**Background**

Small packing halls still stack cartons by hand at the end of the line. They need a collaborative palletizing arm on a column that works beside people and fits between two pallets. We build packaging machines, with our own welding, sheet-metal and machining shop, and expect to sell 500 a year.

**Goals**

- Lift 15 kg, as one carton or two side by side. The smallest carton is 400 × 300 × 150 mm.
- Take cartons from a conveyor at the front, with their tops 900 mm above the floor.
- Fill pallets of up to 1,200 × 1,200 mm, 150 mm high, on both sides, from the first layer to a stack top of 1,750 mm.
- Make six picks a minute, high layers included.
- Run without a fence: stop on contact, to ISO 10218-2 and ISO/TS 15066, and accept a safety scanner where a site needs one.

**Constraints**

- Station and both pallets fit a bay 3.6 m wide. The station's own footprint is at most 1.6 × 2.5 m.
- At most 600 kg. A fork truck moves it from the side, with forks 160 × 50 mm.
- Supply: 230 V single phase, 16 A, and compressed air at 6 bar.
- Dusty halls with occasional splashes: the arm is IP54.
- Customers may fit their own gripper, so the arm ends in an ISO 9409-1-50-4-M6 face.
- Cost to build: at most €20,000. All special tooling together: at most €60,000.
- Nothing taller than 900 mm can stand under our milling spindle.

**Design reasoning**

**Where the shoulder has to be**

I start with the worst carton. The base between the pallets is 760 mm wide, so a pallet runs from 380 to 1,580 mm beside the column's axis. The centre of its far corner carton is then up to 1.49 m from that axis. The tool hangs 230 mm to the side of the arm's turning plane, which leaves 1.47 m to cover in that plane. The cups hang 456 mm under the wrist's axis.

With the shoulder at 1,571 mm, the first layer (cups at 300 mm) puts the wrist 815 mm below it: √(1,468² + 815²) = 1,679 mm. Links of 1,020 and 810 mm reach 1,830 mm, so that works. But a 1,750 mm stack is taller than this shoulder. The shoulder's housing ends 383 mm from the column's axis and would touch cartons that start at 380. If I fix the shoulder 500 mm higher, the top is free, but the first layer needs √(1,468² + 1,315²) = 1,971 mm, which is out of reach. A longer arm would load every joint more. So the column lifts by 500 mm. Raised, the underside of the shoulder's housing is at 1,974 mm, above the stack.

Cartons stay level. Three joints place them, one keeps the gripper level and one turns it. A sixth would only tilt cartons, and the cost aim rules out another motor, gear and drive. The forearm runs beside the upper arm, with 64 mm between the tubes, so the elbow can bend by up to 160°.

**Joints in three sizes**

Wrist turning joint, gripper and cartons weigh about 27 kg. At full stretch they make 27 × 9.81 × 1.83 = 485 N m at the shoulder. With the arm's own weight I estimate 746 N m, and about 620 at the far carton.

A closed motor gives about 16 kPa of shear in its air gap for long. For J2, the shoulder, that is 16,000 × π/2 × 0.085² × 0.032 = 5.8 N m. Its catalogue says 7, but I count on the lower figure. Through 160:1 at 78% it becomes 725 N m. That covers the pallet continuously, and full stretch for short times. The gear is rated at 819 and peaks at 1,147 N m. The 10 N m brake holds 1,600.

J3, the elbow, carries about 255 N m with the gripper hanging. Its gear is rated at 281, and its motor gives 363. J1 carries no weight about its axis but takes the tilting moment: 2 × 746 / 0.12 m = 12.4 kN on a crossed roller bearing with a static rating of 48.6 kN. So J1 and J3 can be the same module. J4 and J5 share a third size, rated at 101 N m. Fewer sizes mean a thousand a year of two of them, which serves the cost.

Each joint is a strain-wave gear, frameless motor, brake, two encoders and drive board, built up in and on a turned 6061 casing and pushed into its housing from the output side. Torque passes from flexspline to output hub through coiled spring pins. Solid dowels would need the hole patterns of a bought cup and my hub to agree within hundredths; spring pins give. At J2 eight of them each carry 1,600 / 0.0315 / 8 = 6.3 kN, under half of what one bears in shear.

The housings are A356 sand castings with 4 or 5 mm walls and machined mouths. Die casting would save machining, but dies for three housings and an elbow would not fit the tooling budget beside the cap moulds. The caps are moulded ABS.

People touch this arm, so I don't want bolted flanges between its joints. Each output has a spigot that enters the next piece. A pin clocks it, and countersunk radial screws hold it under a flush rubber band. Only J1's is held differently: twelve M6 screws from below draw it onto a shelf inside the arm's foot. At J2, 18 M6 screws on an 84 mm radius see 1,600 / 0.084 / 18 = 1.06 kN each; even in class 8.8, an M6 shears only above 9. Inside the joint, clamped friction carries the torque from hub to flange, with little to spare when a brake jerks, so that grip is to be tested. The links are drawn 6061 tubes, bonded and screwed to turned adapters.

**A column that rises without sagging**

The column is a 220 × 5 mm square tube, wide enough for the arm's foot and with the ball screw inside. It rides on two size 25 rails with four blocks. Arm, column and load weigh about 144 kg, or 1.41 kN. On a 10 mm lead that is 2.25 N m at the screw before friction. A 3.2 N m servo through a 2:1 belt gives about 3,600 N at the column.

A belt can break over someone's hands, so the screw has its own 5 N m brake, with a pulse encoder that notices a slip.

The welded column is over a metre tall and can't stand under our spindle. Its guide seats, nut seat and head are machined lying down, the last two with an angle head. The drive plate hangs under two milled cheeks that stand in the rails' own seats, so no raw welded face lies between screw and rails.

The base is a weldment of laser-cut S235 sheet and a sawn box beam. Its sides guide the pallets, and sensors in them see a pallet's corner block. The cabinet is 380 mm wide, in bent 2 mm sheet on 3 mm frames. Both suit 500 a year without press tools. Seam sealer closes the cabinet's welded joints, and a bead of sealant its foot on the base.

**Holding cartons**

Four bars carry 32 bellows cups, and two ejectors serve one half each, so two cartons can be held separately. The smallest carton covers 16 cups. With a 34 mm lip and only 0.5 bar, that is 16 × 908 mm² × 0.05 MPa = 726 N against 147 N of weight. Check valves close the free cups.

**Power inside, air outside**

48 V and the control cable go from board to board through the links and the joints' hollow centres. Air and gripper signals would not fit there, so they run outside in a 28 mm conduit. It has 1.5 m between its grips on column and upper arm; the ends of J1's range take about 1.1 m. An energy chain follows the lift. Its links are closed, since open ones would lead splashes through the roof into the cabinet.

The stop circuit sets the screw's brake at once. After 0.3 s it opens two contactors and the supply to brakes and gate drivers, whatever the software does.

**Building and mending it**

Base and mast come first, then rails, column and lift drive, then the loaded electrical plate. The cabinet is lowered over the column and its foot sealed. The joints are built on the bench, and the arm grows outward from its foot while the cables are threaded. Caps and doors close last, and on site the base is anchored to the floor. Rings and hubs inside a joint are bonded, so a worn joint is exchanged whole.

**Check against the brief**

- 15 kg: met at every pallet place with the gripper hanging. At full stretch J2's 746 N m exceeds its motor's lasting 725. With a full gripper held out level, J3 sees about 349 N m, over its rated 281 and under its 459 peak. Both are for short times only.
- One or two cartons, smallest size: met on cup force; grip on real board to be tested. Nothing shows yet that the cups keep a carton if air or mains fail, as ISO 10218-2 asks, so a vacuum reserve has to be worked out before release.
- Conveyor at 900 mm: met; the wrist is 215 mm below the lowered shoulder, or 715 mm below the raised one. Beside a tall stack the arm must pick with the column raised, or the shoulder's housing would touch the stack.
- Pallets, first layer to 1,750 mm: met for reach, 1,679 of 1,830 mm at the worst carton. Near the end of J2's range the arm can meet the junction box, so the controller's collision model must stop it.
- Six picks a minute: to be tested. A full lift stroke at 210 mm/s takes 2.4 s each way, leaving 5.2 of 10 s. How fast the arm may move in that time within the contact limits of ISO/TS 15066 must be settled first.
- No fence: not met yet, and to be tested. Contact is sensed by motor current in one channel only; a socket takes a scanner. One fault could let the arm press on against someone, so a second, independent channel must sense contact and trip the stop circuit itself, without its 0.3 s delay, at a cost in every drive. What it senses and where it fits in the joints have to be worked out. The model below still lacks this channel, the vacuum reserve, the lift's second belt and switch, and the seals of the cabinet's doors, all named in this list, and can't be released without them. If the lift's belt breaks, I estimate that the column drops 11 mm before the screw's brake holds it, or 50 mm from full speed downward. That can still crush a hand under the gripper, so the lift needs a second belt that carries the column alone if the first breaks, and a switch that stops the lift at that first break; room for both under the drive plate has to be worked out.
- Bay: met, 3.16 m. Footprint: met, 1.40 × 2.21 m over the floor brackets.
- Mass: not shown yet. An estimated 540 kg leaves 60 for the parts that the model still lacks; they must be added to the sum, and the first station weighed. Forks: met, openings 242 × 80 mm.
- Supply: met for lasting load: 1.4 kW for the arm, 1.0 for the lift and 0.24 at 24 V make 2.64, or 3.3 of 3.68 kW with a fifth lost on the way. Peaks met too: the arm may take 3 kW for 2 s, which with the lift at full power makes 3 + 1.0 + 0.24 = 4.24 kW, or 23 A if a fifth is lost. A 16 A breaker carries 23 A for far longer than 2 s. Air at 6 bar: met.
- IP54: to be tested on the arm, above all at the caps' screw holes, which only the screw heads close. The cabinet doors only overlap their frames and don't reach it: splashes and dust could get at the 230 V inside. So the doors need a seal all round. Their eight screws, up to 650 mm apart, would let the 2 mm sheet bow off it, so the screws' number and what sets the seal's height have to be worked out. Then the cabinet joins the test, with its sealed foot, its closed energy chain and the rubber wiper round the column.
- Tool face: met, with four M6 threads on a 50 mm circle, a 31.5 mm pilot and a 6 mm pin hole.
- 500 a year: the processes suit it, but whether our shop has the hours isn't shown; they need adding up for each station. Besides the cap moulds the processes need casting patterns, extrusion dies for the vacuum bars and rubber bands, cutting dies and drilling jigs.
- Cost and tooling: not costed, so both stay open until they are priced against €20,000 and €60,000, before release. Five joints in three sizes, sand castings and bent sheet serve them.
- Milling height: met by machining column and mast lying down, when both are under 250 mm high, at the price of an angle head for the column.

design.py (build123d, millimetres) builds the pieces and their assembly, and ends with product, the parts list, where each made piece names the folder of its shop programs. Its other words: bodies: what moves as one, the first standing still; joins: how the copies of a body hold; joints: a tree, each at 0 in the pose drawn; stops: copies that meet at the end of a range; couples: gears, screws, belts and cables; cables: drawn only; order: each copy with the way it comes from, and how far; show: about six seconds of the product at work; stands: false if it is held, hung or bolted down; mounted: what a wall, door or bench holds; yearly: how many are made in a year; spec: the ratings, loads, sizes and flows of such a product; drives: what moves each axis; tools: tool points with their payload; unit: two parts of one bought reducer or screw; tolerances: datums, sizes and fits that matter, by piece. Part 1 of 5:

FILE: design.py
"""Collaborative palletizer: a five-axis arm with a vacuum gripper on a lifting column, in a control cabinet on a steel base."""
import functools
import math
from dataclasses import dataclass

from build123d import *


# ---------------------------------------------------------------- shop standards
PITCH = {3: 0.5, 4: 0.7, 5: 0.8, 6: 1.0, 8: 1.25, 10: 1.5, 12: 1.75}
CLEAR = {3: 3.4, 4: 4.5, 5: 5.5, 6: 6.6, 8: 9, 10: 11, 12: 13.5}
CAP_HEAD = {3: 5.5, 4: 7, 5: 8.5, 6: 10, 8: 13, 10: 16, 12: 18}
HEX_KEY = {3: 2.5, 4: 3, 5: 4, 6: 5, 8: 6, 10: 8, 12: 10}
G18, G14 = (9.73, 0.907), (13.16, 1.337)  # ISO 228 G1/8 and G1/4: diameter, pitch
FIT, WIDE_FIT = 0.04, 0.08  # play of a pilot, off the shaft; the same in a housing's large bores
BOND, TUBE_BOND = 0.06, 0.25  # glue lines in a turned bore and in a drawn tube, off the shaft
SOFT_GRIP = 0.4  # oversize of a rubber bush
SEAT = 0.01  # k5 bearing seat, on the shaft; K7 bore for a small bearing
SLIP = 0.02  # H7 bore for a bonded outer ring, on the bore
TIGHT = 0.02  # N7 bore for a dowel, off the bore; a dowel's free end has as much play
LEAD_IN = 0.5
NIP = 0.15  # a clamped ring stands this far proud of its seat: more than its width may fall short
CORD, GROOVE_W, GROOVE_DEPTH = 1, 1.2, 0.8 - NIP  # the gears' O-rings are squeezed by a fifth
SINK = 0.3  # countersunk heads lie this far under a round face
UP, DOWN = (Align.CENTER, Align.CENTER, Align.MIN), (Align.CENTER, Align.CENTER, Align.MAX)
SIDES = (-1, 1)

# ---------------------------------------------------------------- base
DECK_Z, DECK_T, BASE_CLEAR = 150, 12, 10
BASE_FRONT, WING_BACK, WING_X, SPINE_X = -900, -605, 700, 380
BASE_REAR = 1150
BEAM, BEAM_WALL, BEAM_R = 140, 5, 9
BEAM_HOLE, BEAM_HOLE_Z, BEAM_HOLE_X = 14, 105, (375, 475, 575, 675)
DECK_FRONT = BASE_FRONT + BEAM
SKIRT_T, SKIRT_R, SKIRT_H = 5, 8, DECK_Z - DECK_T - BASE_CLEAR
FORK_Y, FORK_W, FORK_H, FORK_Z = (-305, 415), 250, 80, 36
FORK_T, FORK_LEG = 3, 107  # channels behind the fork openings
BRACKET_FOOT, BRACKET_H, BRACKET_T, BRACKET_W = 80, 80, 8, 80  # its foot lies flat on the floor, shimmed level, and is anchored there
BRACKET_X, REAR_BRACKET_X, BRACKET_BOLT_X, BRACKET_BOLT_Z = 655, 300, 25, (30, 60)
WELD_NUT_W, WELD_NUT_H, WELD_NUT_COLLAR, WELD_NUT_HOLE = 17, 8, (12.4, 1.15), 12.5  # DIN 929 M10: its collar centres it in the hole
WELD_NUT_TOP = WELD_NUT_H - WELD_NUT_COLLAR[1]
ANCHOR_Y, ANCHOR_HOLE, ANCHOR_OUT = 52, 14, 40  # M12 wedge anchor; its 70 mm in the concrete are left off
WASHER_T = 2.5
PALLET_SENSOR_Y, PALLET_SENSOR_Z, PALLET_SENSOR_SUNK = WING_BACK + 65, 80, 1.5  # facing the corner block of any pallet, behind the guiding face
DECK_HOLE, DECK_HOLE_AT, FORK_HOLE, FORK_HOLE_DROP = 20, (-90, -283), 16, 14  # the way of the sensors' cables, above the forks

# ---------------------------------------------------------------- cabinet
CAB_X, CAB_FRONT, CAB_REAR, CAB_TOP, CONSOLE = 190, -340, 890, 1170, 280
PANEL_T, FRAME_T, BORDER, DOOR_GAP, DOOR_EDGE = 2, 3, 55, 2, 22
FRAME_X = CAB_X - PANEL_T - FRAME_T
FRAME_BAR, PANEL_LEG, PANEL_FOOT, PANEL_FOOT_X = 95, 40, 36, 100
DOOR_SCREWS = [(-275, 200), (-275, 640), (-275, 1094), (160, 1094), (570, 1094), (814, 850), (814, 200), (270, 200)]
DOOR_PINS, PIN_NECK, PIN_HEAD, PIN_HOLE = [(-150, 1092), (480, 1092)], 10, 13, 13.6  # an unscrewed door hangs on the necks of two pins
PIN_DROP = (PIN_HOLE - PIN_NECK) / 2
VENT, VENT_HOLE, VENT_Y, VENT_Z, VENT_CATCH, VENT_CATCH_AT = 150, 125, 375, 980, (12, 20), (-64, -46)
LAMP_X, LAMP_Y, LAMP_D, LAMP_H = 45, 480, 60, 85
PANEL_HOLE = 22.5  # IEC 60947 22 mm controls
SCREEN, SCREEN_HOLE, SCREEN_AT = (300, 230), (262, 192), 155
BUTTON_X, BUTTON_AT, MAIN_SWITCH_X, MAIN_SWITCH_Z = 90, 325, -100, 835
LINE_SOCKET_X, LINE_SOCKET_Z, LINE_SOCKET_HOLE = (-140, -100, -60), 480, 16.5  # M12 sockets for scanner or second stop, conveyor and network
AIR_X, AIR_Z, AIR_OUT, AIR_SCREW_X, AIR_SCREW_Z = -35, 565, 45, 27, 612
AIR_GLAND_X, MAINS_X, MAINS_Z, GLAND_HOLE = 90, -130, 215, 20.5
PLATE_T, PLATE_Z, PLATE_LEG, PLATE_SCREW_Z = 3, (210, 800), 35, (260, 505, 750)  # electrical plate
DIN_Y, DIN_L, DIN_Z = 390, 460, (715, 545)  # TS35 rails
# switchgear: rail, place along it, width, height, depth
DIN_UNITS = {"Terminal block": (0, 40, 60, 60, 45), "Circuit breaker": (0, 100, 36, 85, 70), "Mains filter": (0, 155, 50, 100, 80),
             "Logic supply": (0, 220, 55, 125, 110), "Safety relay": (0, 280, 45, 100, 110), "Contactor": (0, 335, 45, 85, 95),
             "Controller": (1, 110, 180, 120, 90), "Brake chopper": (1, 300, 90, 120, 100), "Fuse block": (1, 395, 54, 100, 75)}
CONTACTOR_PITCH = 55
DOOR_STUD, REAR_STUD, DECK_EARTH, STUD_FLANGE = (520, 870), (-135, 640), (-135, 470), (14, 1.5)  # earthing points
# screwed to the plate: y, z, length, height, depth
PLATE_UNITS = {"Bus supply": (530, 330, 280, 178, 64), "Lift drive": (780, 330, 70, 170, 150)}
UNIT_EAR = 14

# ---------------------------------------------------------------- lift
COLUMN, COLUMN_WALL, COLUMN_R, COLUMN_TOP, STROKE = 220, 5, 12, 1372, 500
HEAD, HEAD_T, HEAD_SHEET, ROOF_GAP = 230, 18, 20, 3  # the head is faced after welding
LIMIT_OUT, OVERRUN, BUFFER_D, BUFFER_H = 5, 12, 25, 15  # the switches trip, and then the buffers meet, this far outside the stroke
WIPER_T, WIPER_W = 2, 25
COLUMN_BOTTOM, NUT_PLATE_T, NUT_SEAT_D, NUT_SEAT, NUT_HOLD_PCD = 360, 15, 90, 2, 150  # the ball nut's seat is milled after welding, square to the guide blocks' seats
CARRIAGE_W, CARRIAGE_Z, CARRIAGE_T, BLOCK_Z = 340, (340, 640), 20, (390, 590)
RAIL_X, RAIL_W, RAIL_H, RAIL_Z, RAIL_PITCH, RAIL_HOLES, RAIL_END = 140, 23, 22, 330, 60, 14, 20  # size 25 profile rail
GUIDE_H, BLOCK_W, BLOCK_L, BLOCK_HOLES, RAIL_SEAT = 40, 48, 84, 35, 2
CARRIAGE_Y = COLUMN / 2 + CARRIAGE_T
BLOCK_Y, BLOCK_THREAD = CARRIAGE_Y - RAIL_SEAT, 8
MAST_Y, MAST_T, MAST_TOP = BLOCK_Y + GUIDE_H - RAIL_SEAT, 20, 1160
MAST_WINDOW_W, MAST_WINDOW_Z = 150, ((540, 715), (785, 985))
MAST_FOOT_Y, MAST_FOOT_T, GUSSET_X, GUSSET_T, GUSSET_H = (105, 345), 20, 95, 12, 800
MAST_BOLTS = [(x, y) for x in (-145, -50, 50, 145) for y in (130, 315)]
STOP, STOP_Z, STOP_SCREW_X, LIMIT_X, LIMIT_Z = (60, 30, 26), 490, 17, 55, (CARRIAGE_Z[0] - LIMIT_OUT, CARRIAGE_Z[1] + STROKE + LIMIT_OUT)
DRIVE_Z, DRIVE_T, DRIVE_X, DRIVE_Y = 215, 15, 160, (-270, 70)
DRIVE_TOP = DRIVE_Z + DRIVE_T
# the drive plate hangs under two milled cheeks that stand in the rails' seats, so that no welded face lies between screw and rails
CHEEK_T, CHEEK_H, CHEEK_ROOT, CHEEK_REACH, CHEEK_SLOPE = 20, 50, 85, 70, 60
CHEEK_SCREW_Y, CHEEK_BOLT_Z, CHEEK_DOWEL_Z, CHEEK_DOWEL, CHEEK_HOLD_Y = 45, (245, 300), 272, 8, (0, 105)
SEAT_END_Z = DRIVE_TOP  # the rails' seats end round, well above the welded foot
SCREW_D, SCREW_LEAD, SCREW_TOP, NUT_D, NUT_FLANGE, NUT_PCD = 32, 10, 950, 50, 80, 65  # ball screw 32 x 10
NUT_HOLE_ANGLES = (-45, 0, 45)  # its nut's flange is DIN 69051-5, hole pattern 1: three holes on each of two opposite sides
SUPPORT_D, SUPPORT_SPIGOT, SUPPORT_FLANGE, SUPPORT_SQUARE, SUPPORT_T, SUPPORT_PCD, SUPPORT_SINK = 63, 30, 98, 79, 27, 80, 13  # bearing unit FK25
JOURNAL, SUPPORT_COLLAR, LOCK_NUT_D, LOCK_NUT_H = 25, 2, 43, 20  # the FK25's bore, its collar and its lock nut
RISER_H, RISER_PILOT, RISER_BORE, RISER_KEY_HOLE = 40, 4, 56, 6  # lifts spigot and lock nut clear of the screw's brake
MOTOR_Y, MOTOR_W, MOTOR_L, MOTOR_PILOT, MOTOR_PCD, SHAFT_END, KEY = -214, 80, 190, 70, 90, 19, 6  # IEC 80 servo flange
MOTOR_PLATE, SLIDE_SCREW, SLIDE, MOTOR_SHAFT = (150, 96, 10), (60, 25), (-2, 10), 40  # the motor slides to take the belt and to tension it
PULLEY_Z, PULLEY_W, PULLEY_HUB, PULLEY_TEETH, BELT_PITCH, BELT_T = 170, 24, 10, (24, 48), 5, 3  # HTD 5M
SCREW_BRAKE_D, SCREW_BRAKE_H, SCREW_BRAKE_PCD, SCREW_BRAKE_SINK = 84, 18, 74, 5  # on the screw itself, so that it holds without the belt
BOX, BOX_WALL, BOX_Z, BOX_SCREW_X, BOX_SIDE_Z, BOX_HOLE = (200, 85, 65), 3, 1344, 60, 1377, 25.5
OUTLET_Y, OUTLET_OUT, OUTLET_H = -145, 30, 20  # fixed elbow behind the box's end; it leads the conduit back along the column's head
COLUMN_HOLDER_OUT, COLUMN_HOLDER_SEAT, RIB_W = 22, 6, 2  # a holder on the steel head takes the conduit's pull, by a rib in its corrugation
DRAG_W, DRAG_H, DRAG_WALL, DRAG_PITCH, DRAG_PLUG, DRAG_X = 40, 30, 4, 40, 12, 25  # energy chain
DRAG_LINKS, DRAG_R, DRAG_EAR, HANGER_Z = 19, 90, 24, (860, 940)  # its straight run, its loop and its fixed end
MAST_HOLE, MAST_HOLE_X, MAST_HOLE_Z = 50, 56, 280  # way for the cables
DRAG_Y, DRAG_Z, BOX_Y = -(COLUMN + DRAG_H) / 2, BOX_Z - DRAG_LINKS * DRAG_PITCH, -(HEAD + BOX[1]) / 2
HANGER_Y = DRAG_Y - 2 * DRAG_R

# ---------------------------------------------------------------- arm
UPPER_ARM, FOREARM = 1020, 810
SWING, UPPER_RISE, FORE_RISE = 32, 10, -49
GAP, BAND_T, BAND_GRIP = 1.5, 1.5, 1  # the bands are drawn as cut, before they are stretched onto their seats
FOOT_H, FOOT_FLANGE, FOOT_FLANGE_T, FOOT_PCD, FOOT_WALL, FOOT_PLUG_Z, FOOT_DOWEL = 100, 220, 14, 196, 7, 40, 8
FOOT_SHELF, SHELF_PCD, SHELF_SCREWS = 14, 116, 12  # J1's flange is drawn down on a shelf in the foot by M6 screws from below
CAP_WALL, CAP_DRAFT, GASKET_T, GASKET_GAP = 2.5, 1, 3, 2
CAP_BAND, CAP_BEVELS = (-0.2, 0.55), (30, 30)  # the flat band, in radii, and the slopes beside it
ELBOW_H, ELBOW_CROWN, ELBOW_DOME, ELBOW_BRANCH_Z, ELBOW_BRANCH_END, ELBOW_NECK, ELBOW_WALL = 142, 200, 50, 75, 110, 96, 5
TOOL_H, TOOL_NECK, TOOL_D, TOOL_PILOT, TOOL_PCD, TOOL_DOWEL = 58, 80, 63, 31.5, 50, 6  # ISO 9409-1-50-4-M6
CONDUIT, STRAP_W, STRAP_T, STRAP_GAP, STRAP_LUG, STRAP_NUT, HOLDER_OUT = 28, 20, 1.2, 1, 6, 5, 26
BOARD_T, BOARD_GAP, HEAD_SIZE, HEAD_SCREW_Y, BOSS_OUT = 1.6, 12, (9, 22, 8), 7, 3
PAD_T, PAD_GAP, PAD_ARC = 1.5, 1.2, 90  # thermal pad under a board's bridge
# degrees round a board: terminals for 48 V and for the fused wrist feed (minus mirrored), and its sockets
BOARD_ANGLES = {"power": 30, "wrist": 45, "winding": 61, "encoder": 144, "brake": -107, "tube": -87, "branch": -62}
PRELOAD_GAP, TUBE_FLOAT, SPLINE_SCREWS, FLANGE_SCREWS = 1.5, 0.5, 12, 12
SHIELD_PILOT, SHIELD_LIP, SHIELD_HUB_WALL = 2, 2.5, 2  # an end shield's pilot, its lip behind the wave spring and its wall round the bearing
TUBE_WAIST, TRACK_RUN, LIP_CONE = 0.6, 3, 15  # a centre tube is this much thinner behind its seal's track, which runs on so far past the seal; degrees of its lead-in cones


@dataclass(frozen=True)
class Coupling:
    """A spigot in a socket, clocked by a pin in a slot and held by radial countersunk screws under a flush band"""
    spigot: float
    outside: float
    depth: float
    rim: float
    m: int
    screws: int
    length: float
    pin: tuple  # diameter, length

    seat = property(lambda c: c.outside - 2 * BAND_T)
    pin_tip = property(lambda c: c.seat / 2 - SINK - c.pin[1])
    slot = property(lambda c: (c.pin[0] + FIT, 1.5 * c.pin[0] + 0.5))  # width, depth

    def pin_spot(self, r):
        return radial(2 * r, 1, self.pin[0] - self.depth)[0]

    def spots(self, d, z):
        return radial(d, self.screws, z, 180 / self.screws)


@dataclass(frozen=True)
class Link:
    """A link's tube, and the adapter that joins each of its ends to a socket"""
    coupling: Coupling
    d: float
    wall: float
    cone: float
    plug: float
    m: int
    screws: int
    length: float
    grips: bool  # its holders have a rib that grips the conduit


@dataclass(frozen=True)
class Size:
    """One size of joint. z runs from the housing's output face toward the cap, x toward the branch."""
    tag: int
    d: float
    wall: float
    branch_z: float
    branch_end: float
    neck: float
    blend: float
    rim: float
    slant: float
    top: float
    cap_edge: float
    output: Coupling
    socket: Coupling
    flange_d: float
    pilot: float
    clamp: tuple  # thickness, lip, screw circle, thread, screws, their length
    roller: tuple  # bore, outside, width
    seal: tuple
    gear_bore: float
    hub_web: float
    flange_web: float
    flange: tuple  # screw circle, thread, screw length
    ratio: int
    cup: tuple  # diameter, length
    boss: tuple  # outside, bore, thickness, screw circle, thread, screw length
    pins: tuple  # spring pins between hub and flexspline: diameter, length, circle, count, depth in the hub
    spline: tuple  # outside, width, screw circle, thread, screw length
    web: float
    stator: tuple  # outside, bore, stack, winding head
    winding_gap: float  # air beyond each winding head
    rotor_bore: float
    bearing: tuple
    shaft_seal: tuple
    shaft_bore: float
    tube: tuple  # the track for its seal, bore
    tube_bearing: tuple
    tube_seal: tuple
    shield_t: float
    shield_screw: float  # length
    heat_post_stud: float  # length, in the end shield
    m: int
    brake: tuple  # outside, height, screw circle, screw length
    encoder: float
    post_pcd: float
    post: float
    heat_post: float  # across the flats of the posts that take the board's heat to the casing
    ridge: tuple  # bore and outside of the ridge under the board's bridge
    lead: tuple  # radius and diameter of the hole for the motor's leads, and diameter of its cores
    board: tuple  # outside, centre hole
    terminals: tuple  # radius of the board's screw terminals, pitch of the motor's three, height
    way: float  # radius at which cables pass the motor

    r = property(lambda s: s.d / 2)
    roller_z = property(lambda s: s.clamp[0])
    seat_z = property(lambda s: s.roller_z + s.roller[2] + s.clamp[1])
    clamp_grip = property(lambda s: s.clamp[5] - s.roller[2] - 2 * s.clamp[1])
    spline_grip = property(lambda s: s.spline[4] - s.spline[1])
    ring_z = property(lambda s: s.seat_z + s.clamp_grip + 8)
    hub_z = property(lambda s: s.roller_z + 2)
    cup_z = property(lambda s: s.hub_z + s.hub_web)
    web_z = property(lambda s: s.cup_z + s.cup[1] + 1)
    motor_z = property(lambda s: s.web_z + s.web)
    stack_z = property(lambda s: s.motor_z + s.winding_gap + s.stator[3])
    winding_end = property(lambda s: s.stack_z + s.stator[2] + s.stator[3])
    motor_end = property(lambda s: s.winding_end + s.winding_gap)
    shield_z = property(lambda s: s.motor_end + SHIELD_PILOT)
    brake_z = property(lambda s: s.shield_z + s.shield_t)
    rear_bearing_z = property(lambda s: s.brake_z - SHIELD_LIP - PRELOAD_GAP - s.bearing[2])
    bracket_z = property(lambda s: s.brake_z + s.brake[1] + 10)
    bracket_top = property(lambda s: s.bracket_z + s.tube_bearing[2] + 1)
    tube_ends = property(lambda s: (s.hub_z - s.flange_web + 1, s.bracket_top + 7))
    board_z = property(lambda s: s.bracket_top + BOARD_GAP)
    post_top = property(lambda s: s.board_z + BOARD_T + s.post)
    casing_d = property(lambda s: s.stator[0] + 2 * s.m + 6)
    nose = property(lambda s: s.bearing[0] - 2)
    flat = property(lambda s: s.nose / 2 - 1)
    head_x = property(lambda s: -(s.encoder + HEAD_SIZE[0]) / 2 - 0.4)
    socket_r = property(lambda s: s.board[0] / 2 - 6)
    kink = property(lambda s: s.r + s.blend + 3)
    branch = property(lambda s: Pos(s.branch_end, 0, s.branch_z) * Rot(0, 90, 0))

    def rim_plane(self, above=0.0):
        """The slanted seat of the cap: it is highest over the branch."""
        slant = math.radians(self.slant)
        return Plane((0, 0, self.rim - self.r * math.tan(slant)), (math.cos(slant), 0, math.sin(slant)), (-math.sin(slant), 0, math.cos(slant))).offset(above)

    def clamp_spots(self, z):
        return circle(self.clamp[2], self.clamp[4], z, 180 / self.clamp[4], down=True)

    def boss_spots(self, z):
        return circle(self.boss[3], 8, z, down=True)

    def pin_spots(self, z, down=True):
        return circle(self.pins[2], self.pins[3], z, 22.5, down)

    def spline_spots(self, z):
        return circle(self.spline[2], SPLINE_SCREWS, z, 15, down=True)

    def flange_spots(self, z):
        return circle(self.flange[0], FLANGE_SCREWS, z, 15, down=True)

    def shield_spots(self, z):
        return circle((self.stator[0] + self.casing_d) / 2, 3, z, 60)

    def brake_spots(self, z):
        return circle(self.brake[2], 3, z, 60)

    def post_spots(self, z):
        return circle(self.post_pcd, 3, z)

    def head_spots(self, z):
        return [Pos(self.head_x, side * HEAD_SCREW_Y, z) for side in SIDES]


BIG_SOCKET = Coupling(spigot=168, outside=191, depth=20, rim=12, m=6, screws=18, length=20, pin=(6, 14))
MID_SOCKET = Coupling(spigot=142, outside=163, depth=18, rim=12, m=6, screws=12, length=20, pin=(6, 12))
SMALL_SOCKET = Coupling(spigot=94, outside=107, depth=14, rim=8, m=5, screws=16, length=12, pin=(4, 8))
UPPER_LINK = Link(BIG_SOCKET, d=130, wall=5, cone=42, plug=40, m=5, screws=6, length=12, grips=True)
FORE_LINK = Link(SMALL_SOCKET, d=90, wall=4, cone=35, plug=32, m=4, screws=6, length=10, grips=False)

LARGE = Size(  # J2
    tag=45, d=194, wall=5, branch_z=112, branch_end=132, neck=172, blend=6, rim=215, slant=20, top=254, cap_edge=11, output=BIG_SOCKET, socket=BIG_SOCKET,
    # what the housing hides
    flange_d=187, pilot=164, clamp=(12, 5, 176, 6, 12, 35), roller=(130, 160, 15), seal=(140, 155, 7), gear_bore=156, hub_web=8, flange_web=10,
    flange=(110, 8, 20), ratio=160, cup=(117, 58), boss=(72, 36, 14, 54, 12, 20), pins=(6, 14, 63, 8, 6), spline=(155, 23, 140, 8, 35), web=20,
    stator=(132, 86, 32, 7), winding_gap=2, rotor_bore=52, bearing=(40, 52, 7), shaft_seal=(40, 52, 5), shaft_bore=30, tube=(28, 22), tube_bearing=(25, 37, 7), tube_seal=(28, 35, 4),
    shield_t=9, shield_screw=16, heat_post_stud=8, m=4, brake=(76, 24, 66, 25), encoder=52, post_pcd=90, post=20, heat_post=10, ridge=(56, 76), lead=(50, 12, 4), board=(120, 22), terminals=(48, 12, 7), way=83)
MEDIUM = Size(  # J1 and J3; the crossed roller (C 31.7 kN, C0 48.6 kN) is chosen for J1, where the arm's whole tilting moment makes 12 kN of it, and 20 at J2's peak
    tag=32, d=166, wall=5, branch_z=98, branch_end=128, neck=142, blend=6, rim=195, slant=20, top=230, cap_edge=10, output=MID_SOCKET, socket=BIG_SOCKET,
    # what the housing hides
    flange_d=158, pilot=135, clamp=(12, 6, 149, 5, 16, 40), roller=(100, 140, 16), seal=(110, 130, 8), gear_bore=127, hub_web=14.5, flange_web=10,
    flange=(87, 6, 25), ratio=120, cup=(83, 44), boss=(52, 26, 11, 40, 8, 25), pins=(5, 16, 45, 8, 9), spline=(110, 17, 100, 6, 25), web=16,
    stator=(115, 78, 26, 6), winding_gap=2, rotor_bore=42, bearing=(35, 47, 7), shaft_seal=(35, 45, 5), shaft_bore=24, tube=(22, 17), tube_bearing=(20, 32, 7), tube_seal=(22, 28, 4),
    shield_t=9, shield_screw=16, heat_post_stud=8, m=4, brake=(76, 20, 66, 20), encoder=46, post_pcd=90, post=20, heat_post=10, ridge=(56, 76), lead=(46, 8, 3), board=(120, 22), terminals=(48, 12, 7), way=72)
SMALL = Size(  # J4 and J5
    tag=25, d=110, wall=4, branch_z=80, branch_end=82, neck=92, blend=4, rim=152, slant=8, top=180, cap_edge=7, output=SMALL_SOCKET, socket=SMALL_SOCKET,
    # what the housing hides
    flange_d=105, pilot=92, clamp=(7, 3, 98, 3, 16, 25), roller=(60, 90, 13), seal=(70, 78, 5), gear_bore=86, hub_web=11.5, flange_web=6,
    flange=(51, 4, 16), ratio=100, cup=(65, 37), boss=(40, 20, 10, 30, 6, 20), pins=(4, 14, 34, 4, 8), spline=(85, 12, 75, 4, 20), web=13,
    stator=(78, 52, 20, 5), winding_gap=1.5, rotor_bore=30, bearing=(25, 37, 7), shaft_seal=(25, 35, 4), shaft_bore=17.5, tube=(16, 13), tube_bearing=(15, 24, 5), tube_seal=(16, 22, 3),
    shield_t=4, shield_screw=12, heat_post_stud=6, m=3, brake=(52, 15, 45, 16), encoder=34, post_pcd=62, post=10, heat_post=8, ridge=(38, 54), lead=(31, 7, 2), board=(82, 15), terminals=(33, 5, 5), way=47.5)

# ---------------------------------------------------------------- gripper (z = 0 at the tool flange)
STEM_L, STEM_D, STEM_FLANGE_T, STEM_PCD = 190, 38, 10, 25
STEM_DOWEL_X = (13, -9)  # unequal, so that the plate fits one way only
STEM_DOWEL_ZONE, PLATE_DOWEL_ZONE = 0.02, 0.04  # position of the dowels' holes; the plate's jig has jig-bored, hardened bushes
GRIP_PLATE, GRIP_PLATE_T, GRIP_SCREW_Y = (250, 260), 8, 110
PROFILE, PROFILE_L, PROFILE_X, END_CAP_T = 40, 520, 105, 4
SLOT, SLOT_LIP, SLOT_W, SLOT_DEPTH, PROFILE_CORE = 8.2, 4, 20, 12.5, 6.8  # 40 series T-slot
BAR_L, BAR_W, BAR_H, BAR_Y, BAR_SCREW_Y, BAR_BORE, BAR_BORE_Z = 320, 50, 35, (-234, -78, 78, 234), 16, 11.8, 14
BAR_WALL, BAR_TOP, BAR_BOSS, BAR_WEB = 2, 3, 18, 14
CUPS, CUP_PITCH, CUP_D, CUP_H = 8, 40, 38, 44
EJECTOR, EJECTOR_X, EJECTOR_Y, EJECTOR_SCREW_Y = (28, 90, 50), -78, 52, 32
EJECTOR_PORTS = (-21, -7, 7, 21)  # outward: air for suction, air for blow-off, and vacuum to each of two bars
VALVE, VALVE_Y, VALVE_EAR = (56, 50, 115), -80, 38
GRIP_PLATE_Z = -STEM_L - GRIP_PLATE_T
BAR_Z = GRIP_PLATE_Z - PROFILE - BAR_H


# ================================================================ patterns and features
def circle(pcd, count, z, start=0.0, down=False):
    """Places on a bolt circle; a screw's head lies toward their +z."""
    return [Rot(0, 0, start + 360 * k / count) * Pos(pcd / 2, 0, z) * Rot(180 * down, 0, 0) for k in range(count)]


def radial(d, count, z, start=0.0):
    """Places round a cylinder, with their +z outward."""
    return [place * Rot(0, 90, 0) for place in circle(d, count, z, start)]


def facing(way, *points):
    """Places at these points, with their +z along "+x", "-y" and so on."""
    turn = {"+x": (0, 90, 0), "-x": (0, -90, 0), "+y": (-90, 0, 0), "-y": (90, 0, 0), "+z": (0, 0, 0), "-z": (180, 0, 0)}[way]
    return [Pos(*point) * Rot(*turn) for point in points]


def within(frame, spots):
    return [frame * spot for spot in spots]


def outline(points, plane=Plane.XZ):
    """A closed sketch through the points; a third number chamfers that corner."""
    corners = []
    for k, (u, v, *cut) in enumerate(points):
        here = Vector(u, v)
        beside = [Vector(*points[(k + step) % len(points)][:2]) for step in SIDES]
        corners += [here + (other - here).normalized() * cut[0] for other in beside] if cut else [here]
    with BuildSketch(plane) as sketch:
        with BuildLine():
            Polyline(*corners, close=True)
        make_face()
    return sketch.sketch


def turned(*points):
    """The half section of a round piece, from (diameter, z) or (diameter, z, chamfer)."""
    return outline([(d / 2, *rest) for d, *rest in points])


def folded(points, t, radius, plane):
    """The section of a folded sheet, t thick on the left of its outer face's corners."""
    line = [Vector(*point) for point in points]
    lefts = [Vector(-(b - a).Y, (b - a).X).normalized() * t for a, b in zip(line, line[1:])]
    inner = [line[0] + lefts[0], *(p + a + b for p, a, b in zip(line[1:], lefts, lefts[1:])), line[-1] + lefts[-1]]
    with BuildSketch(plane) as sketch:
        with BuildLine():
            FilletPolyline(*line, radius=radius + t)
            FilletPolyline(*inner, radius=radius)
            Line(line[0], inner[0])
            Line(line[-1], inner[-1])
        make_face()
    return sketch.sketch


def box_section(size, wall, radius, plane):
    with BuildSketch(plane) as sketch:
        RectangleRounded(size, size, radius)
        RectangleRounded(size - 2 * wall, size - 2 * wall, radius - wall, mode=Mode.SUBTRACT)
    return sketch.sketch


def block(x, y, z, mode=Mode.ADD):
    """A box between two values on each axis."""
    with Locations(tuple(sum(span) / 2 for span in (x, y, z))):
        Box(*(abs(b - a) for a, b in (x, y, z)), mode=mode)


def drilled(spots, d, depth):
    with Locations(*spots):
        Cylinder(d / 2, depth, align=DOWN, mode=Mode.SUBTRACT)


def tapped(spots, m, depth):
    """A blind thread, drilled two pitches deeper."""
    drilled(spots, m, depth)
    drilled(spots, round(m - PITCH[m], 1), depth + 2 * PITCH[m])


def countersunk(spots, m, depth, sink=SINK):
    """For ISO 10642, with the head sunk."""
    mouth, above = 1.12 * m + sink + 1, [spot * Pos(0, 0, 1) for spot in spots]
    drilled(above, CLEAR[m], depth + 1)
    with Locations(*above):
        Cone(CLEAR[m] / 2, mouth, mouth - CLEAR[m] / 2, align=DOWN, mode=Mode.SUBTRACT)


def inner_ring_d(bore, outside):
    return bore + 0.315 * (outside - bore)


def tapped_radially(spots, m, wall):
    drilled([spot * Pos(0, 0, 1) for spot in spots], m, wall + 2)


def lip_d(bore, outside, *_):
    """The bore of a shoulder that touches a ball bearing's outer ring only."""
    return outside - (outside - bore) / 3


# ================================================================ arm: castings and caps
def branch_outline(s, end):
    c = s.socket
    return [(0, 0), (s.neck, 0), (s.neck + 8, s.kink), (c.outside, s.branch_end - c.depth - 2), (c.outside, end), (0, end)]


def along_branch(z, points):
    """A half section (diameter, x) about the branch's axis, and that axis."""
    return outline([(x, z - d / 2, *cut) for d, x, *cut in points]), Axis((0, 0, z), (1, 0, 0))


def housing_skin(s, stock=0.0):
    """Barrel and branch, blended; stock lengthens all three ends."""
    with BuildPart() as skin:
        with Locations((0, 0, -stock)):
            Cylinder(s.r, s.top, rotation=(0, 0, 180), align=UP)
        split(bisect_by=s.rim_plane(stock), keep=Keep.BOTTOM)
        revolve(*along_branch(s.branch_z, branch_outline(s, s.branch_end + stock)))
        fillet(skin.edges().filter_by(GeomType.BSPLINE), s.blend)
    return skin.part


def branch_room(s):
    """The cored way from the barrel to the socket's shoulder; it spares the ring that takes the clamp screws."""
    shoulder, way = s.branch_end - s.socket.depth, s.socket.spigot - 12
    with BuildPart() as room:
        revolve(*along_branch(s.branch_z, [(0, 0), (s.neck - 2 * s.wall, 0), (s.neck + 8 - 2 * s.wall, s.kink + 1), (way, shoulder - 1), (way, shoulder + 1), (0, shoulder + 1)]))
        block((-1, s.kink), (-s.r, s.r), (0, s.ring_z + 2), Mode.SUBTRACT)
    return room.part


def band_seat(c):
    return [(c.seat - 0.6, 0), (c.seat, -0.3), (c.seat, -c.depth), (c.outside + 1, -c.depth)]


def socket(c, mouth, screwed=True):
    """A coupling's socket with the holes for its pin and screws and the seat of its band, under the place mouth."""
    wall = (c.seat - c.spigot) / 2 + 1
    drilled([mouth], c.spigot, c.depth)
    add(mouth * make_round(*band_seat(c), (c.outside + 1, 0)), mode=Mode.SUBTRACT)
    with Locations(mouth):
        Cone(c.spigot / 2, c.spigot / 2 + LEAD_IN, LEAD_IN, align=DOWN, mode=Mode.SUBTRACT)
    drilled([mouth * c.pin_spot(c.seat / 2 + 1)], c.pin[0] - TIGHT, wall + 1)
    if screwed:
        countersunk(within(mouth, c.spots(c.seat, -c.depth / 2)), c.m, wall)


def open_slot(plane, end, width, reach, depth):
    """A slot that runs out along the plane's x from its round end, cut along the plane's z."""
    with BuildSketch(plane) as slot:
        with Locations((end + reach / 2, 0)):
            SlotCenterToCenter(reach, width)
    extrude(slot.sketch, depth, mode=Mode.SUBTRACT)


def pin_slot(c, front):
    """In the end of a spigot, for its socket's pin."""
    open_slot(Plane.XY.offset(front), c.pin_tip, c.slot[0], c.pin[1], c.slot[1])


def make_housing(s):
    room = s.d - 2 * s.wall
    with BuildPart() as housing:
        add(housing_skin(s))
        revolve(turned((0, 0), (s.flange_d + 2 * LEAD_IN, 0), (s.flange_d, LEAD_IN), (s.flange_d, s.seat_z), (s.pilot, s.seat_z, LEAD_IN), (s.pilot, s.ring_z),
                       (room, s.ring_z + 4), (room, s.top), (0, s.top)), Axis.Z, mode=Mode.SUBTRACT)
        add(branch_room(s), mode=Mode.SUBTRACT)
        socket(s.socket, s.branch)
        tapped(s.clamp_spots(s.seat_z), s.clamp[3], s.clamp_grip + 2 * PITCH[s.clamp[3]])
    return housing.part


def elbow_dome(inset, start):
    """A barrel under a crown, with a wide blend between them."""
    r, crown = MID_SOCKET.outside / 2 - inset, ELBOW_CROWN - inset
    edge = ELBOW_H - ELBOW_CROWN + math.sqrt(crown ** 2 - r ** 2)
    with BuildPart() as dome:
        with BuildSketch(Plane.XZ) as section:
            with BuildLine():
                Polyline((0, ELBOW_H - inset), (0, start), (-r, start), (-r, edge))
                RadiusArc((-r, edge), (0, ELBOW_H - inset), crown)
            make_face()
            fillet(section.vertices().group_by(Axis.X)[0].sort_by(Axis.Y)[-1], ELBOW_DOME - inset)
        revolve(axis=Axis.Z)
    return dome.part


def elbow_skin(stock=0.0):
    out = SMALL_SOCKET
    with BuildPart() as skin:
        add(elbow_dome(0, -stock))
        revolve(*along_branch(ELBOW_BRANCH_Z, [(0, 0), (ELBOW_NECK, 0), (ELBOW_NECK + 4, ELBOW_BRANCH_END - out.depth - 6), (out.outside, ELBOW_BRANCH_END - out.depth - 2),
                                               (out.outside, ELBOW_BRANCH_END + stock), (0, ELBOW_BRANCH_END + stock)]))
        fillet(skin.edges().filter_by(GeomType.BSPLINE), ELBOW_WALL)
    return skin.part


def elbow_room():
    c, out = MID_SOCKET, SMALL_SOCKET
    room, way, shoulder = c.outside - 2 * ELBOW_WALL, out.spigot - 12, ELBOW_BRANCH_END - out.depth
    with BuildPart() as core:
        revolve(turned((0, c.depth - 1), (c.spigot - 12, c.depth - 1), (c.spigot - 12, c.depth + 3), (room, c.depth + 9), (0, c.depth + 9)), Axis.Z)
        add(elbow_dome(ELBOW_WALL, c.depth + 9))
        revolve(*along_branch(ELBOW_BRANCH_Z, [(0, 0), (ELBOW_NECK - 2 * ELBOW_WALL, 0), (ELBOW_NECK + 4 - 2 * ELBOW_WALL, shoulder - 6), (way, shoulder - 3), (way, shoulder + 1), (0, shoulder + 1)]))
    return core.part


ELBOW_MOUTH, ELBOW_BRANCH = Rot(180, 0, 0), Pos(ELBOW_BRANCH_END, 0, ELBOW_BRANCH_Z) * Rot(0, 90, 0)


def make_elbow():
    with BuildPart() as elbow:
        add(elbow_skin())
        add(elbow_room(), mode=Mode.SUBTRACT)
        socket(MID_SOCKET, ELBOW_MOUTH)
        socket(SMALL_SOCKET, ELBOW_BRANCH)
    return elbow.part


def cap_body(s, inset=0.0):
    """A drafted drum under a flat band and two bevels."""
    low, far, top = s.rim - s.d * math.tan(math.radians(s.slant)) - 2, s.r + 5, s.top - inset
    slopes = [math.tan(math.radians(a)) for a in CAP_BEVELS]
    x0, x1 = (s.r * share - side * inset * math.tan(math.radians(a / 2)) for share, side, a in zip(CAP_BAND, SIDES, CAP_BEVELS))
    with BuildPart() as body:
        with Locations((0, 0, low)):
            Cone(s.r - inset, s.r - inset - s.top * math.tan(math.radians(CAP_DRAFT)), s.top, align=UP)
        with BuildSketch(Plane.XZ):
            Polygon((-far, low), (far, low), (far, top - (far - x1) * slopes[1]), (x1, top), (x0, top), (-far, top - (far + x0) * slopes[0]), align=None)
        extrude(amount=far, both=True, mode=Mode.INTERSECT)
        drum = body.faces().filter_by(GeomType.CONE)[0]
        fillet([edge for edge in drum.edges() if edge.bounding_box().min.Z > low + 1], s.cap_edge - inset)
    return body.part


def cap_wells(s, wall=0.0):
    """The three drafted wells for the cap's screws."""
    floor, radius, height = s.post_top + CAP_WALL - wall, s.m + 0.5 + 0.8 * wall, s.top - s.post_top
    with BuildPart() as wells:
        with Locations(*s.post_spots(floor)):
            Cone(radius, radius + height * math.tan(math.radians(1.5)), height, align=UP)
    return wells.part


def make_cap(s):
    room = cap_body(s, CAP_WALL) - cap_wells(s, CAP_WALL)
    with BuildPart() as cap:
        add(cap_body(s))
        add(room, mode=Mode.SUBTRACT)
        add(cap_wells(s), mode=Mode.SUBTRACT)
        drilled(s.post_spots(s.post_top + CAP_WALL), CLEAR[s.m], CAP_WALL)
        split(bisect_by=s.rim_plane(GASKET_GAP), keep=Keep.TOP)
    return cap.part


def make_gasket(s):
    stretch = 1 / math.cos(math.radians(s.slant))
    with BuildPart() as gasket:
        with BuildSketch():
            Ellipse(s.r * stretch, s.r)
            Ellipse((s.r - s.wall) * stretch, s.r - s.wall, mode=Mode.SUBTRACT)
        extrude(amount=GASKET_T)
    return gasket.part


def make_band(c):
    with BuildPart() as band:
        with BuildSketch():
            Circle((c.outside - BAND_GRIP) / 2)
            Circle((c.seat - BAND_GRIP) / 2, mode=Mode.SUBTRACT)
        extrude(amount=-c.depth)
    return band.part


FOOT_PLUG, = facing("-x", (-MID_SOCKET.outside / 2, 0, FOOT_PLUG_Z))
PLUG_INSERT_Z = 20
SHELF_Z = FOOT_H - MID_SOCKET.depth - FOOT_SHELF


def shelf_spots(z):
    return circle(SHELF_PCD, SHELF_SCREWS, z, down=True)


def make_foot():
    c, room, way = MID_SOCKET, MID_SOCKET.outside - 2 * FOOT_WALL, SHELF_PCD - 16
    with BuildPart() as foot:
        revolve(turned((room, 0, 1), (FOOT_FLANGE, 0, 1), (FOOT_FLANGE, FOOT_FLANGE_T, 1), (c.outside, FOOT_FLANGE_T), (c.outside, FOOT_H), (way, FOOT_H),
                       (way, SHELF_Z, LEAD_IN), (room, SHELF_Z, 5)), Axis.Z)
        socket(c, Pos(0, 0, FOOT_H), screwed=False)
        drilled(shelf_spots(SHELF_Z), CLEAR[6], FOOT_SHELF)
        drilled(circle(FOOT_PCD, 8, FOOT_FLANGE_T, 22.5), CLEAR[12], FOOT_FLANGE_T)
        drilled(circle(FOOT_PCD, 2, FOOT_FLANGE_T, 45), FOOT_DOWEL + TIGHT, FOOT_FLANGE_T)
        tapped_radially([FOOT_PLUG], 25, FOOT_WALL + 1)  # M25 x 1.5 for the connector
    return foot.part


# ================================================================ arm: links
def make_adapter(link):
    c, plug, end = link.coupling, link.d - 2 * link.wall - TUBE_BOND, link.cone + link.plug
    way, bore = c.spigot - 2 * c.rim, link.d - 2 * link.wall - 2 * (link.m + 3)
    with BuildPart() as adapter:
        revolve(turned((way, -c.depth, LEAD_IN), (c.spigot - WIDE_FIT, -c.depth, 1), (c.spigot - WIDE_FIT, 0), (c.outside, 0, LEAD_IN), (c.outside, 5), (link.d, link.cone - 3), (link.d, link.cone),
                       (plug, link.cone), (plug, end, 1), (bore, end, 1), (bore, link.cone), (way, 8)), Axis.Z)
        tapped_radially(c.spots(c.spigot, -c.depth / 2), c.m, c.rim)
        pin_slot(c, -c.depth)
        tapped_radially(radial(plug, link.screws, link.cone + link.plug / 2, 30), link.m, link.m + 3)
    return adapter.part


def tube_spots(link, length):
    return [spot for z in (link.plug / 2, length - link.plug / 2) for spot in radial(link.d, link.screws, z, 30)]


def make_link_tube(link, length):
    with BuildPart() as tube:
        revolve(turned((link.d - 2 * link.wall, 0), (link.d, 0), (link.d, length), (link.d - 2 * link.wall, length)), Axis.Z)
        countersunk(tube_spots(link, length), link.m, link.wall + 1)
    return tube.part


UPPER_TUBE = UPPER_ARM - LARGE.branch_end - MEDIUM.branch_end - 2 * UPPER_LINK.cone
FORE_TUBE = FOREARM - ELBOW_BRANCH_END - SMALL.branch_end - 2 * FORE_LINK.cone


def make_tool_flange():
    c = SMALL_SOCKET
    with BuildPart() as flange:
        revolve(turned((TOOL_PILOT, -TOOL_H, LEAD_IN), (TOOL_D, -TOOL_H, 1), (TOOL_D, 10 - TOOL_H), (TOOL_NECK, 16 - TOOL_H), (TOOL_NECK, -c.depth - 14), (c.outside, -c.depth - 4), (c.outside, 0),
                       (TOOL_D + 5, 0), (TOOL_D + 5, 22 - TOOL_H), (TOOL_PILOT, 22 - TOOL_H)), Axis.Z)
        socket(c, Pos())
        tapped(circle(TOOL_PCD, 4, -TOOL_H, 45, down=True), 6, 13)
        drilled(circle(TOOL_PCD, 1, -TOOL_H, down=True), TOOL_DOWEL + TIGHT, 10)
    return flange.part

# ================================================================ arm: the drive in each joint
def make_motor_casing(s):
    """The crossed roller's outer ring stands proud of its face, so that the clamp ring bears on the ring; an O-ring round it, inside the screws, seals the gap.
    The front rotor bearing is pressed on the shaft only; its outer ring is bonded against the shoulder."""
    roller_end, body, lip = s.roller_z + s.roller[2], s.pilot - 1, lip_d(*s.bearing)
    face, groove = s.roller_z + NIP, s.roller[1] + 2 * GROOVE_W
    seal_end, bearing_z, step_z = s.web_z + s.shaft_seal[2], s.motor_z - s.bearing[2], s.web_z - 4
    with BuildPart() as casing:
        revolve(turned((s.roller[1], face + GROOVE_DEPTH, 0.3), (groove, face + GROOVE_DEPTH), (groove, face),
                       (s.flange_d - 0.4, face, LEAD_IN), (s.flange_d - 0.4, s.seat_z, 1), (s.pilot - WIDE_FIT, s.seat_z), (s.pilot - WIDE_FIT, s.ring_z),
                       (body, s.ring_z + 1), (body, s.web_z + s.spline_grip + 2), (s.casing_d, s.motor_z + 3), (s.casing_d, s.shield_z, LEAD_IN),
                       (s.stator[0], s.shield_z, LEAD_IN), (s.stator[0], s.stack_z), (s.stator[0] - 5, s.stack_z), (s.stator[0] - 5, s.motor_z),
                       (s.bearing[1] + SLIP, s.motor_z, LEAD_IN), (s.bearing[1] + SLIP, bearing_z), (lip - 2, bearing_z), (lip - 2, seal_end), (s.shaft_seal[1], seal_end), (s.shaft_seal[1], s.web_z, LEAD_IN),
                       (s.spline[0], s.web_z), (s.spline[0], step_z), (s.gear_bore, step_z - 1), (s.gear_bore, roller_end), (s.roller[1], roller_end)), Axis.Z)
        drilled(s.clamp_spots(s.roller_z), CLEAR[s.clamp[3]], s.seat_z - s.roller_z)
        tapped(s.spline_spots(s.web_z), s.spline[3], s.spline_grip + 2 * PITCH[s.spline[3]])
        tapped(s.shield_spots(s.shield_z), s.m, 9)
    return casing.part


def make_end_shield(s):
    """A wave spring preloads the rear bearing, whose outer ring is bonded into this seat. In the wrists the seat is a hub that stands inside the winding head."""
    pilot_z, seat_end, hub_d = s.motor_end, s.brake_z - SHIELD_LIP, s.bearing[1] + 2 * SHIELD_HUB_WALL
    hub = [(hub_d, s.rear_bearing_z, 0.3), (hub_d, pilot_z)] if s.rear_bearing_z < pilot_z else []
    with BuildPart() as shield:
        revolve(turned((s.bearing[1] + FIT, s.rear_bearing_z, LEAD_IN), *hub, (s.stator[0] - FIT, pilot_z, LEAD_IN), (s.stator[0] - FIT, s.shield_z), (s.casing_d, s.shield_z), (s.casing_d, s.brake_z, LEAD_IN),
                       (lip_d(*s.bearing), s.brake_z), (lip_d(*s.bearing), seat_end), (s.bearing[1] + FIT, seat_end)), Axis.Z)
        drilled(s.shield_spots(s.brake_z), CLEAR[s.m], s.shield_t + SHIELD_PILOT)
        drilled(s.brake_spots(s.brake_z) + s.post_spots(s.brake_z), s.m, s.shield_t + SHIELD_PILOT)
        drilled([Pos(0, s.lead[0], s.brake_z)], s.lead[1], s.shield_t + SHIELD_PILOT)
    return shield.part


def shaft_flats(s):
    """From and to along z: under the wave generator, and under the brake's disc."""
    return (s.web_z - s.spline[1], s.web_z - 2), (s.brake_z + 1, s.bracket_z - 3)


def make_rotor_shaft(s):
    (start, nose_end), (tail, end) = shaft_flats(s)
    seat, shoulder, rotor, collar = s.bearing[0] + SEAT, s.bearing[0] + 3, s.rotor_bore - BOND, s.rotor_bore + 3
    rotor_end = s.stack_z + s.stator[2]
    with BuildPart() as shaft:
        revolve(turned((s.shaft_bore, start), (s.nose - FIT, start, LEAD_IN), (s.nose - FIT, nose_end), (seat, nose_end, LEAD_IN), (seat, s.motor_z), (shoulder, s.motor_z), (shoulder, s.motor_z + 2),
                       (collar, s.stack_z - 3), (collar, s.stack_z), (rotor, s.stack_z), (rotor, rotor_end, 0.3), (shoulder, rotor_end), (shoulder, s.rear_bearing_z), (seat, s.rear_bearing_z),
                       (seat, tail, LEAD_IN), (s.nose - FIT, tail), (s.nose - FIT, end, LEAD_IN), (s.shaft_bore, end)), Axis.Z)
        for span in shaft_flats(s):
            block((s.flat - FIT, s.nose), (-s.nose, s.nose), span, Mode.SUBTRACT)
    return shaft.part


def tube_track(s):
    """From and to along z: the diameter that is ground for the seal."""
    return s.cup_z, tube_seal_z(s) + s.tube_seal[2] + TRACK_RUN


def make_centre_tube(s):
    """The seal's track is hardened to 48 HRC or more and plunge-ground without lead; the lip rides up to it over two cones."""
    seat, (start, end), shoulder = s.tube_bearing[0], s.tube_ends, s.bracket_z + 1 - TUBE_FLOAT
    track, waist, track_end, run = s.tube[0], s.tube[0] - TUBE_WAIST, tube_track(s)[1], 0.5 / math.tan(math.radians(LIP_CONE))
    with BuildPart() as tube:
        revolve(turned((s.tube[1], start), (seat - BOND, start, 0.3), (seat - BOND, s.cup_z), (track, s.cup_z), (track, track_end), (waist, track_end + TUBE_WAIST * run),
                       (waist, shoulder - (waist - seat) * run), (seat + SEAT, shoulder), (seat + SEAT, end, 0.3), (s.tube[1], end)), Axis.Z)
    return tube.part


def hub_ring_bore(s):
    return s.roller[0] - 3


def make_output_hub(s):
    """Spring pins carry the gear's torque; they are hollow, so their holes (H12) are blind and keep the grease in. A rebate at the front takes the O-ring that seals against the flange."""
    roller_end, seat, recess, floor, start = s.roller_z + s.roller[2], s.roller[0] + SEAT, s.cup[0] + 4, s.cup_z + BOSS_OUT - 0.5, s.tube_ends[0]
    rim = [(recess, roller_end + 3), (recess, floor)] if floor < roller_end + 3 else []
    rebate = [(hub_ring_bore(s), s.hub_z), (hub_ring_bore(s), s.hub_z + GROOVE_DEPTH), (seat, s.hub_z + GROOVE_DEPTH, 0.3)]
    with BuildPart() as hub:
        revolve(turned((s.tube_bearing[0], start), (s.boss[1] - 0.5, start, LEAD_IN), (s.boss[1] - 0.5, s.hub_z), *rebate, (seat, roller_end), (s.seal[0], roller_end),
                       (s.seal[0], roller_end + 3, LEAD_IN), *rim, (s.boss[0], floor, 0.3), (s.boss[0], s.cup_z), (s.tube_bearing[0], s.cup_z, 0.3)), Axis.Z)
        drilled(s.boss_spots(s.hub_z), CLEAR[s.boss[4]], s.hub_web)
        drilled(s.pin_spots(s.cup_z, down=False), s.pins[0], s.pins[4])
        drilled(s.flange_spots(s.hub_z), s.flange[1], roller_end + 3 - s.hub_z)
    return hub.part


def make_output_flange(s):
    """Its screws stand close to the crossed roller's inner ring, and draw it onto that ring, short of the hub."""
    c, front, floor, back = s.output, -GAP - s.output.depth, s.hub_z - s.flange_web, s.hub_z - NIP
    dish, bore = s.seal[0] - 11, s.boss[3] + CAP_HEAD[s.boss[4]] + 1
    with BuildPart() as flange:
        revolve(turned((dish, front, LEAD_IN), (c.spigot - WIDE_FIT, front, 1), (c.spigot - WIDE_FIT, -GAP, LEAD_IN), (s.seal[0], -GAP, 1), (s.seal[0], s.roller_z, LEAD_IN), (s.roller[0] - FIT, s.roller_z),
                       (s.roller[0] - FIT, back, LEAD_IN), (bore, back, 0.3), (bore, floor), (dish, floor)), Axis.Z)
        drilled(s.flange_spots(floor), CLEAR[s.flange[1]], s.flange_web)
        tapped_radially(c.spots(c.spigot, -GAP - c.depth / 2), c.m, (c.spigot - dish) / 2)
        pin_slot(c, front)
        if c is MID_SOCKET:
            tapped(shelf_spots(front), 6, 13)
    return flange.part


def make_clamp_ring(s):
    t, lip, pcd, m = s.clamp[:4]
    boss, bore = pcd - CAP_HEAD[m] - 1.5, min((s.roller[0] + s.roller[1]) / 2 + 3, s.seal[1] - 2)
    with BuildPart() as ring:
        revolve(turned((s.seal[1], 0, LEAD_IN), (boss, 0, 0.3), (boss, t - lip), (s.flange_d - WIDE_FIT, t - lip, LEAD_IN), (s.flange_d - WIDE_FIT, t, LEAD_IN), (bore, t), (bore, s.seal[2]), (s.seal[1], s.seal[2])), Axis.Z)
        drilled(s.clamp_spots(t - lip), CLEAR[m], lip)
    return ring.part


def make_encoder_bracket(s):
    """Also the board's heat spreader: its ridge, which is cut away for the read head, lies under the bridge."""
    d, t, lip, crest = s.post_pcd + 12, s.bracket_top - s.bracket_z, lip_d(*s.tube_bearing), s.board_z - PAD_GAP
    with BuildPart() as bracket:
        revolve(turned((lip, s.bracket_z), (d, s.bracket_z, LEAD_IN), (d, s.bracket_top, LEAD_IN), (s.ridge[1], s.bracket_top), (s.ridge[1], crest, 0.3), (s.ridge[0], crest, 0.3), (s.ridge[0], s.bracket_top),
                       (s.tube_bearing[1] - SEAT, s.bracket_top, LEAD_IN), (s.tube_bearing[1] - SEAT, s.bracket_z + 1), (lip, s.bracket_z + 1)), Axis.Z)
        block((-d, 0), (-HEAD_SIZE[1] / 2 - 1, HEAD_SIZE[1] / 2 + 1), (s.bracket_top, crest), Mode.SUBTRACT)
        drilled(s.post_spots(s.bracket_top), CLEAR[s.m], t)
        drilled(s.head_spots(s.bracket_top), CLEAR[3], t)
    return bracket.part


def make_drive_board(s):
    with BuildPart() as board:
        revolve(turned((s.board[1], 0), (s.board[0], 0), (s.board[0], BOARD_T), (s.board[1], BOARD_T)), Axis.Z)
        drilled(s.post_spots(BOARD_T), s.m + 0.3, BOARD_T)
    return board.part


# ---------------------------------------------------------------- bought for the joints
def make_ring(bore, outside, width, z=0.0):
    with BuildPart() as ring:
        revolve(turned((bore, z, 0.3), (outside, z, 0.3), (outside, z + width, 0.3), (bore, z + width, 0.3)), Axis.Z)
    return ring.part


def make_inner_ring(bore, outside, width):
    return make_ring(bore, inner_ring_d(bore, outside), width)


def make_outer_ring(bore, outside, width):
    return make_ring(inner_ring_d(bore, outside) + 0.2, outside, width)


def make_o_ring(bore):
    """Drawn free, about z = 0."""
    with BuildPart() as ring:
        Torus((bore + CORD) / 2, CORD / 2)
    return ring.part


def make_roller_inner(s):
    return make_ring(s.roller[0], (s.roller[0] + s.roller[1]) / 2 - 0.05, s.roller[2], s.roller_z)


def make_roller_outer(s):
    return make_ring((s.roller[0] + s.roller[1]) / 2 + 0.05, s.roller[1], s.roller[2], s.roller_z)


def make_circular_spline(s):
    front = s.web_z - s.spline[1]
    with BuildPart() as spline:
        revolve(turned((s.cup[0] + 0.4, front), (s.spline[0] - FIT, front), (s.spline[0] - FIT, s.web_z, LEAD_IN), (s.cup[0] + 0.4, s.web_z)), Axis.Z)
        drilled(s.spline_spots(front), CLEAR[s.spline[3]], s.spline[1])
    return spline.part


def make_flexspline(s):
    """The tapped clamp ring behind the boss is drawn as one with it"""
    d, boss, floor, end, boss_end, wall = s.cup[0], s.boss[0] - FIT, s.cup_z + BOSS_OUT, s.web_z - 1, s.cup_z + s.boss[2], 0.8
    with BuildPart() as cup:
        revolve(turned((s.boss[1], s.cup_z), (boss, s.cup_z, 0.4), (boss, floor), (d, floor, 1), (d, end), (d - 2 * wall, end), (d - 2 * wall, floor + wall, 0.6),
                       (boss, floor + wall), (boss, boss_end), (s.boss[1], boss_end)), Axis.Z)
        drilled(s.boss_spots(s.cup_z), s.boss[4], s.boss[2])
        drilled(s.pin_spots(s.cup_z), s.pins[0], s.boss[2])
    return cup.part


def flatted_bore(s, start, end):
    """The bore that takes the shaft's flat."""
    with BuildSketch(Plane.XY.offset(start)) as bore:
        Circle(s.nose / 2)
        split(bisect_by=Plane.YZ.offset(s.flat), keep=Keep.BOTTOM)
    extrude(bore.sketch, end - start, mode=Mode.SUBTRACT)


def tube_seal_z(s):
    return shaft_flats(s)[0][0] - 1 - s.tube_seal[2]


def make_wave_generator(s):
    """Its hub has a collar for the seal that runs on the centre tube and keeps the grease out of the hollow shaft."""
    (start, end), mouth, collar, way = shaft_flats(s)[0], tube_seal_z(s), s.tube_seal[1] + 8, s.tube[0] + 2
    with BuildPart() as cam:
        revolve(turned((s.tube_seal[1], mouth, LEAD_IN), (collar, mouth, LEAD_IN), (collar, start), (s.cup[0] - 2, start, 1), (s.cup[0] - 2, end, 1), (way, end), (way, start - 1), (s.tube_seal[1], start - 1)), Axis.Z)
        flatted_bore(s, start, end)
    return cam.part


def make_stator(s):
    outside, bore, stack, head = s.stator
    start, end = s.stack_z, s.stack_z + stack
    with BuildPart() as stator:
        revolve(turned((bore, start), (bore + 2, start - head), (outside - 7, start - head, 2), (outside - 7, start), (outside - BOND, start), (outside - BOND, end), (outside - 7, end),
                       (outside - 7, end + head, 2), (bore + 2, end + head), (bore, end)), Axis.Z)
    return stator.part


def make_rotor(s):
    return make_ring(s.rotor_bore, s.stator[1] - 1, s.stator[2], s.stack_z)


def make_brake(s):
    outside, height, pcd, _ = s.brake
    z, room, bore = s.brake_z, pcd - CAP_HEAD[s.m] - 1.5, s.nose + 7
    with BuildPart() as brake:
        revolve(turned((bore, z), (outside, z), (outside, z + height, 1), (bore, z + height), (bore, z + 6.2), (room, z + 6.2), (room, z + 2.8), (bore, z + 2.8)), Axis.Z)
        block((-4, 4), (2 - outside / 2, -s.lead[0] - 2), (z + height - 8, z + height - 2))
        drilled(s.brake_spots(z + height), CLEAR[s.m], height)
        drilled(s.brake_spots(z + height), CAP_HEAD[s.m] + 0.4, height - s.brake[3] + 2 * s.m)
    return brake.part


def make_brake_disc(s):
    z, disc, hub, end = s.brake_z, s.brake[2] - CAP_HEAD[s.m] - 2.5, s.nose + 6, s.bracket_z - 8
    with BuildPart() as rotor:
        revolve(turned((0, z + 1), (hub, z + 1), (hub, z + 3), (disc, z + 3), (disc, z + 6), (hub, z + 6), (hub, end), (0, end)), Axis.Z)
        flatted_bore(s, z + 1, end)
    return rotor.part


def make_motor_encoder_ring(s):
    with BuildPart() as ring:
        with Locations((0, 0, s.bracket_z - 8)):
            Cylinder(s.encoder / 2, 5, align=UP)
        flatted_bore(s, s.bracket_z - 8, s.bracket_z - 3)
    return ring.part


def make_output_encoder_ring(s):
    bore, z = s.tube_bearing[0] + BOND, s.bracket_top
    with BuildPart() as ring:
        revolve(turned((bore, z), (bore + 2.5, z), (bore + 2.5, z + 2), (s.encoder, z + 2), (s.encoder, z + 7), (bore, z + 7)), Axis.Z)
    return ring.part


def make_cable_bush(s):
    """Lines one end of the centre tube, which lies under z = 0."""
    bore, outside = s.tube[1] - 1.2, s.tube[1] + SOFT_GRIP
    return make_round((bore, -6), (outside, -6, 0.3), (outside, 0), (s.tube_bearing[0] - 0.5, 0), (s.tube_bearing[0] - 0.5, 0.8), (bore, 0.8, 0.5))


def make_lead_bush(s):
    hole, bore = s.lead[1], s.lead[1] - 1
    return make_round((bore, -s.shield_t - SHIELD_PILOT), (hole + SOFT_GRIP, -s.shield_t - SHIELD_PILOT, 0.3), (hole + SOFT_GRIP, 0), (hole + 1.5, 0), (hole + 1.5, 0.8), (bore, 0.8))


def make_wave_spring(s):
    """Drawn as a plain ring of its fitted height"""
    z, bore = s.rear_bearing_z + s.bearing[2], lip_d(*s.bearing) - 2
    return make_round((bore, z), (s.bearing[1] - 0.2, z), (s.bearing[1] - 0.2, z + PRELOAD_GAP), (bore, z + PRELOAD_GAP))


def make_encoder_head(hole):
    with BuildPart() as head:
        Box(*HEAD_SIZE, align=UP)
        drilled([Pos(0, side * HEAD_SCREW_Y, HEAD_SIZE[2]) for side in SIDES], hole, HEAD_SIZE[2])
    return head.part


def make_thermal_pad(s):
    """Drawn at its free thickness; the board squeezes it onto the bracket's ridge."""
    z, (bore, outside) = s.board_z - PAD_GAP, s.ridge
    with BuildPart() as pad:
        revolve(outline([(bore / 2, z), (outside / 2, z), (outside / 2, z + PAD_T), (bore / 2, z + PAD_T)], Plane.XZ.rotated((0, 0, 90 - PAD_ARC / 2))), Axis.Z, PAD_ARC)
    return pad.part


def make_standoff(m, length, stud, across=None):
    """Hexagon, male and female."""
    with BuildPart() as standoff:
        with BuildSketch():
            RegularPolygon((across or CAP_HEAD[m]) / 2, 6, major_radius=False)
        extrude(amount=length)
        Cylinder(m / 2, stud, align=DOWN)
        drilled([Pos(0, 0, length)], m, 2.5 * m)
    return standoff.part


def strap_screw(link, side):
    return facing("+x", (STRAP_GAP / 2 + STRAP_LUG, side * (link.d / 2 + 7), 0))


def holder_screw(link, out=10.5):
    return facing("+x", (link.d / 2 + out, 0, 0))


def make_strap(link):
    """Half of a stainless pipe clamp; one lug has a hole, the other a thread, and a weld nut takes the holder."""
    r = link.d / 2
    with BuildPart() as strap:
        with BuildSketch():
            Circle(r + STRAP_T)
            Rectangle(STRAP_GAP + 2 * STRAP_LUG, link.d + 26)
            Rectangle(link.d + 2 * STRAP_NUT, 10)
            Circle(r, mode=Mode.SUBTRACT)
            split(bisect_by=Plane.YZ.offset(STRAP_GAP / 2), keep=Keep.TOP)
        extrude(amount=STRAP_W / 2, both=True)
        drilled(strap_screw(link, 1), CLEAR[4], STRAP_LUG)
        drilled(strap_screw(link, -1) + holder_screw(link, STRAP_NUT), 4, STRAP_LUG)
    return strap.part
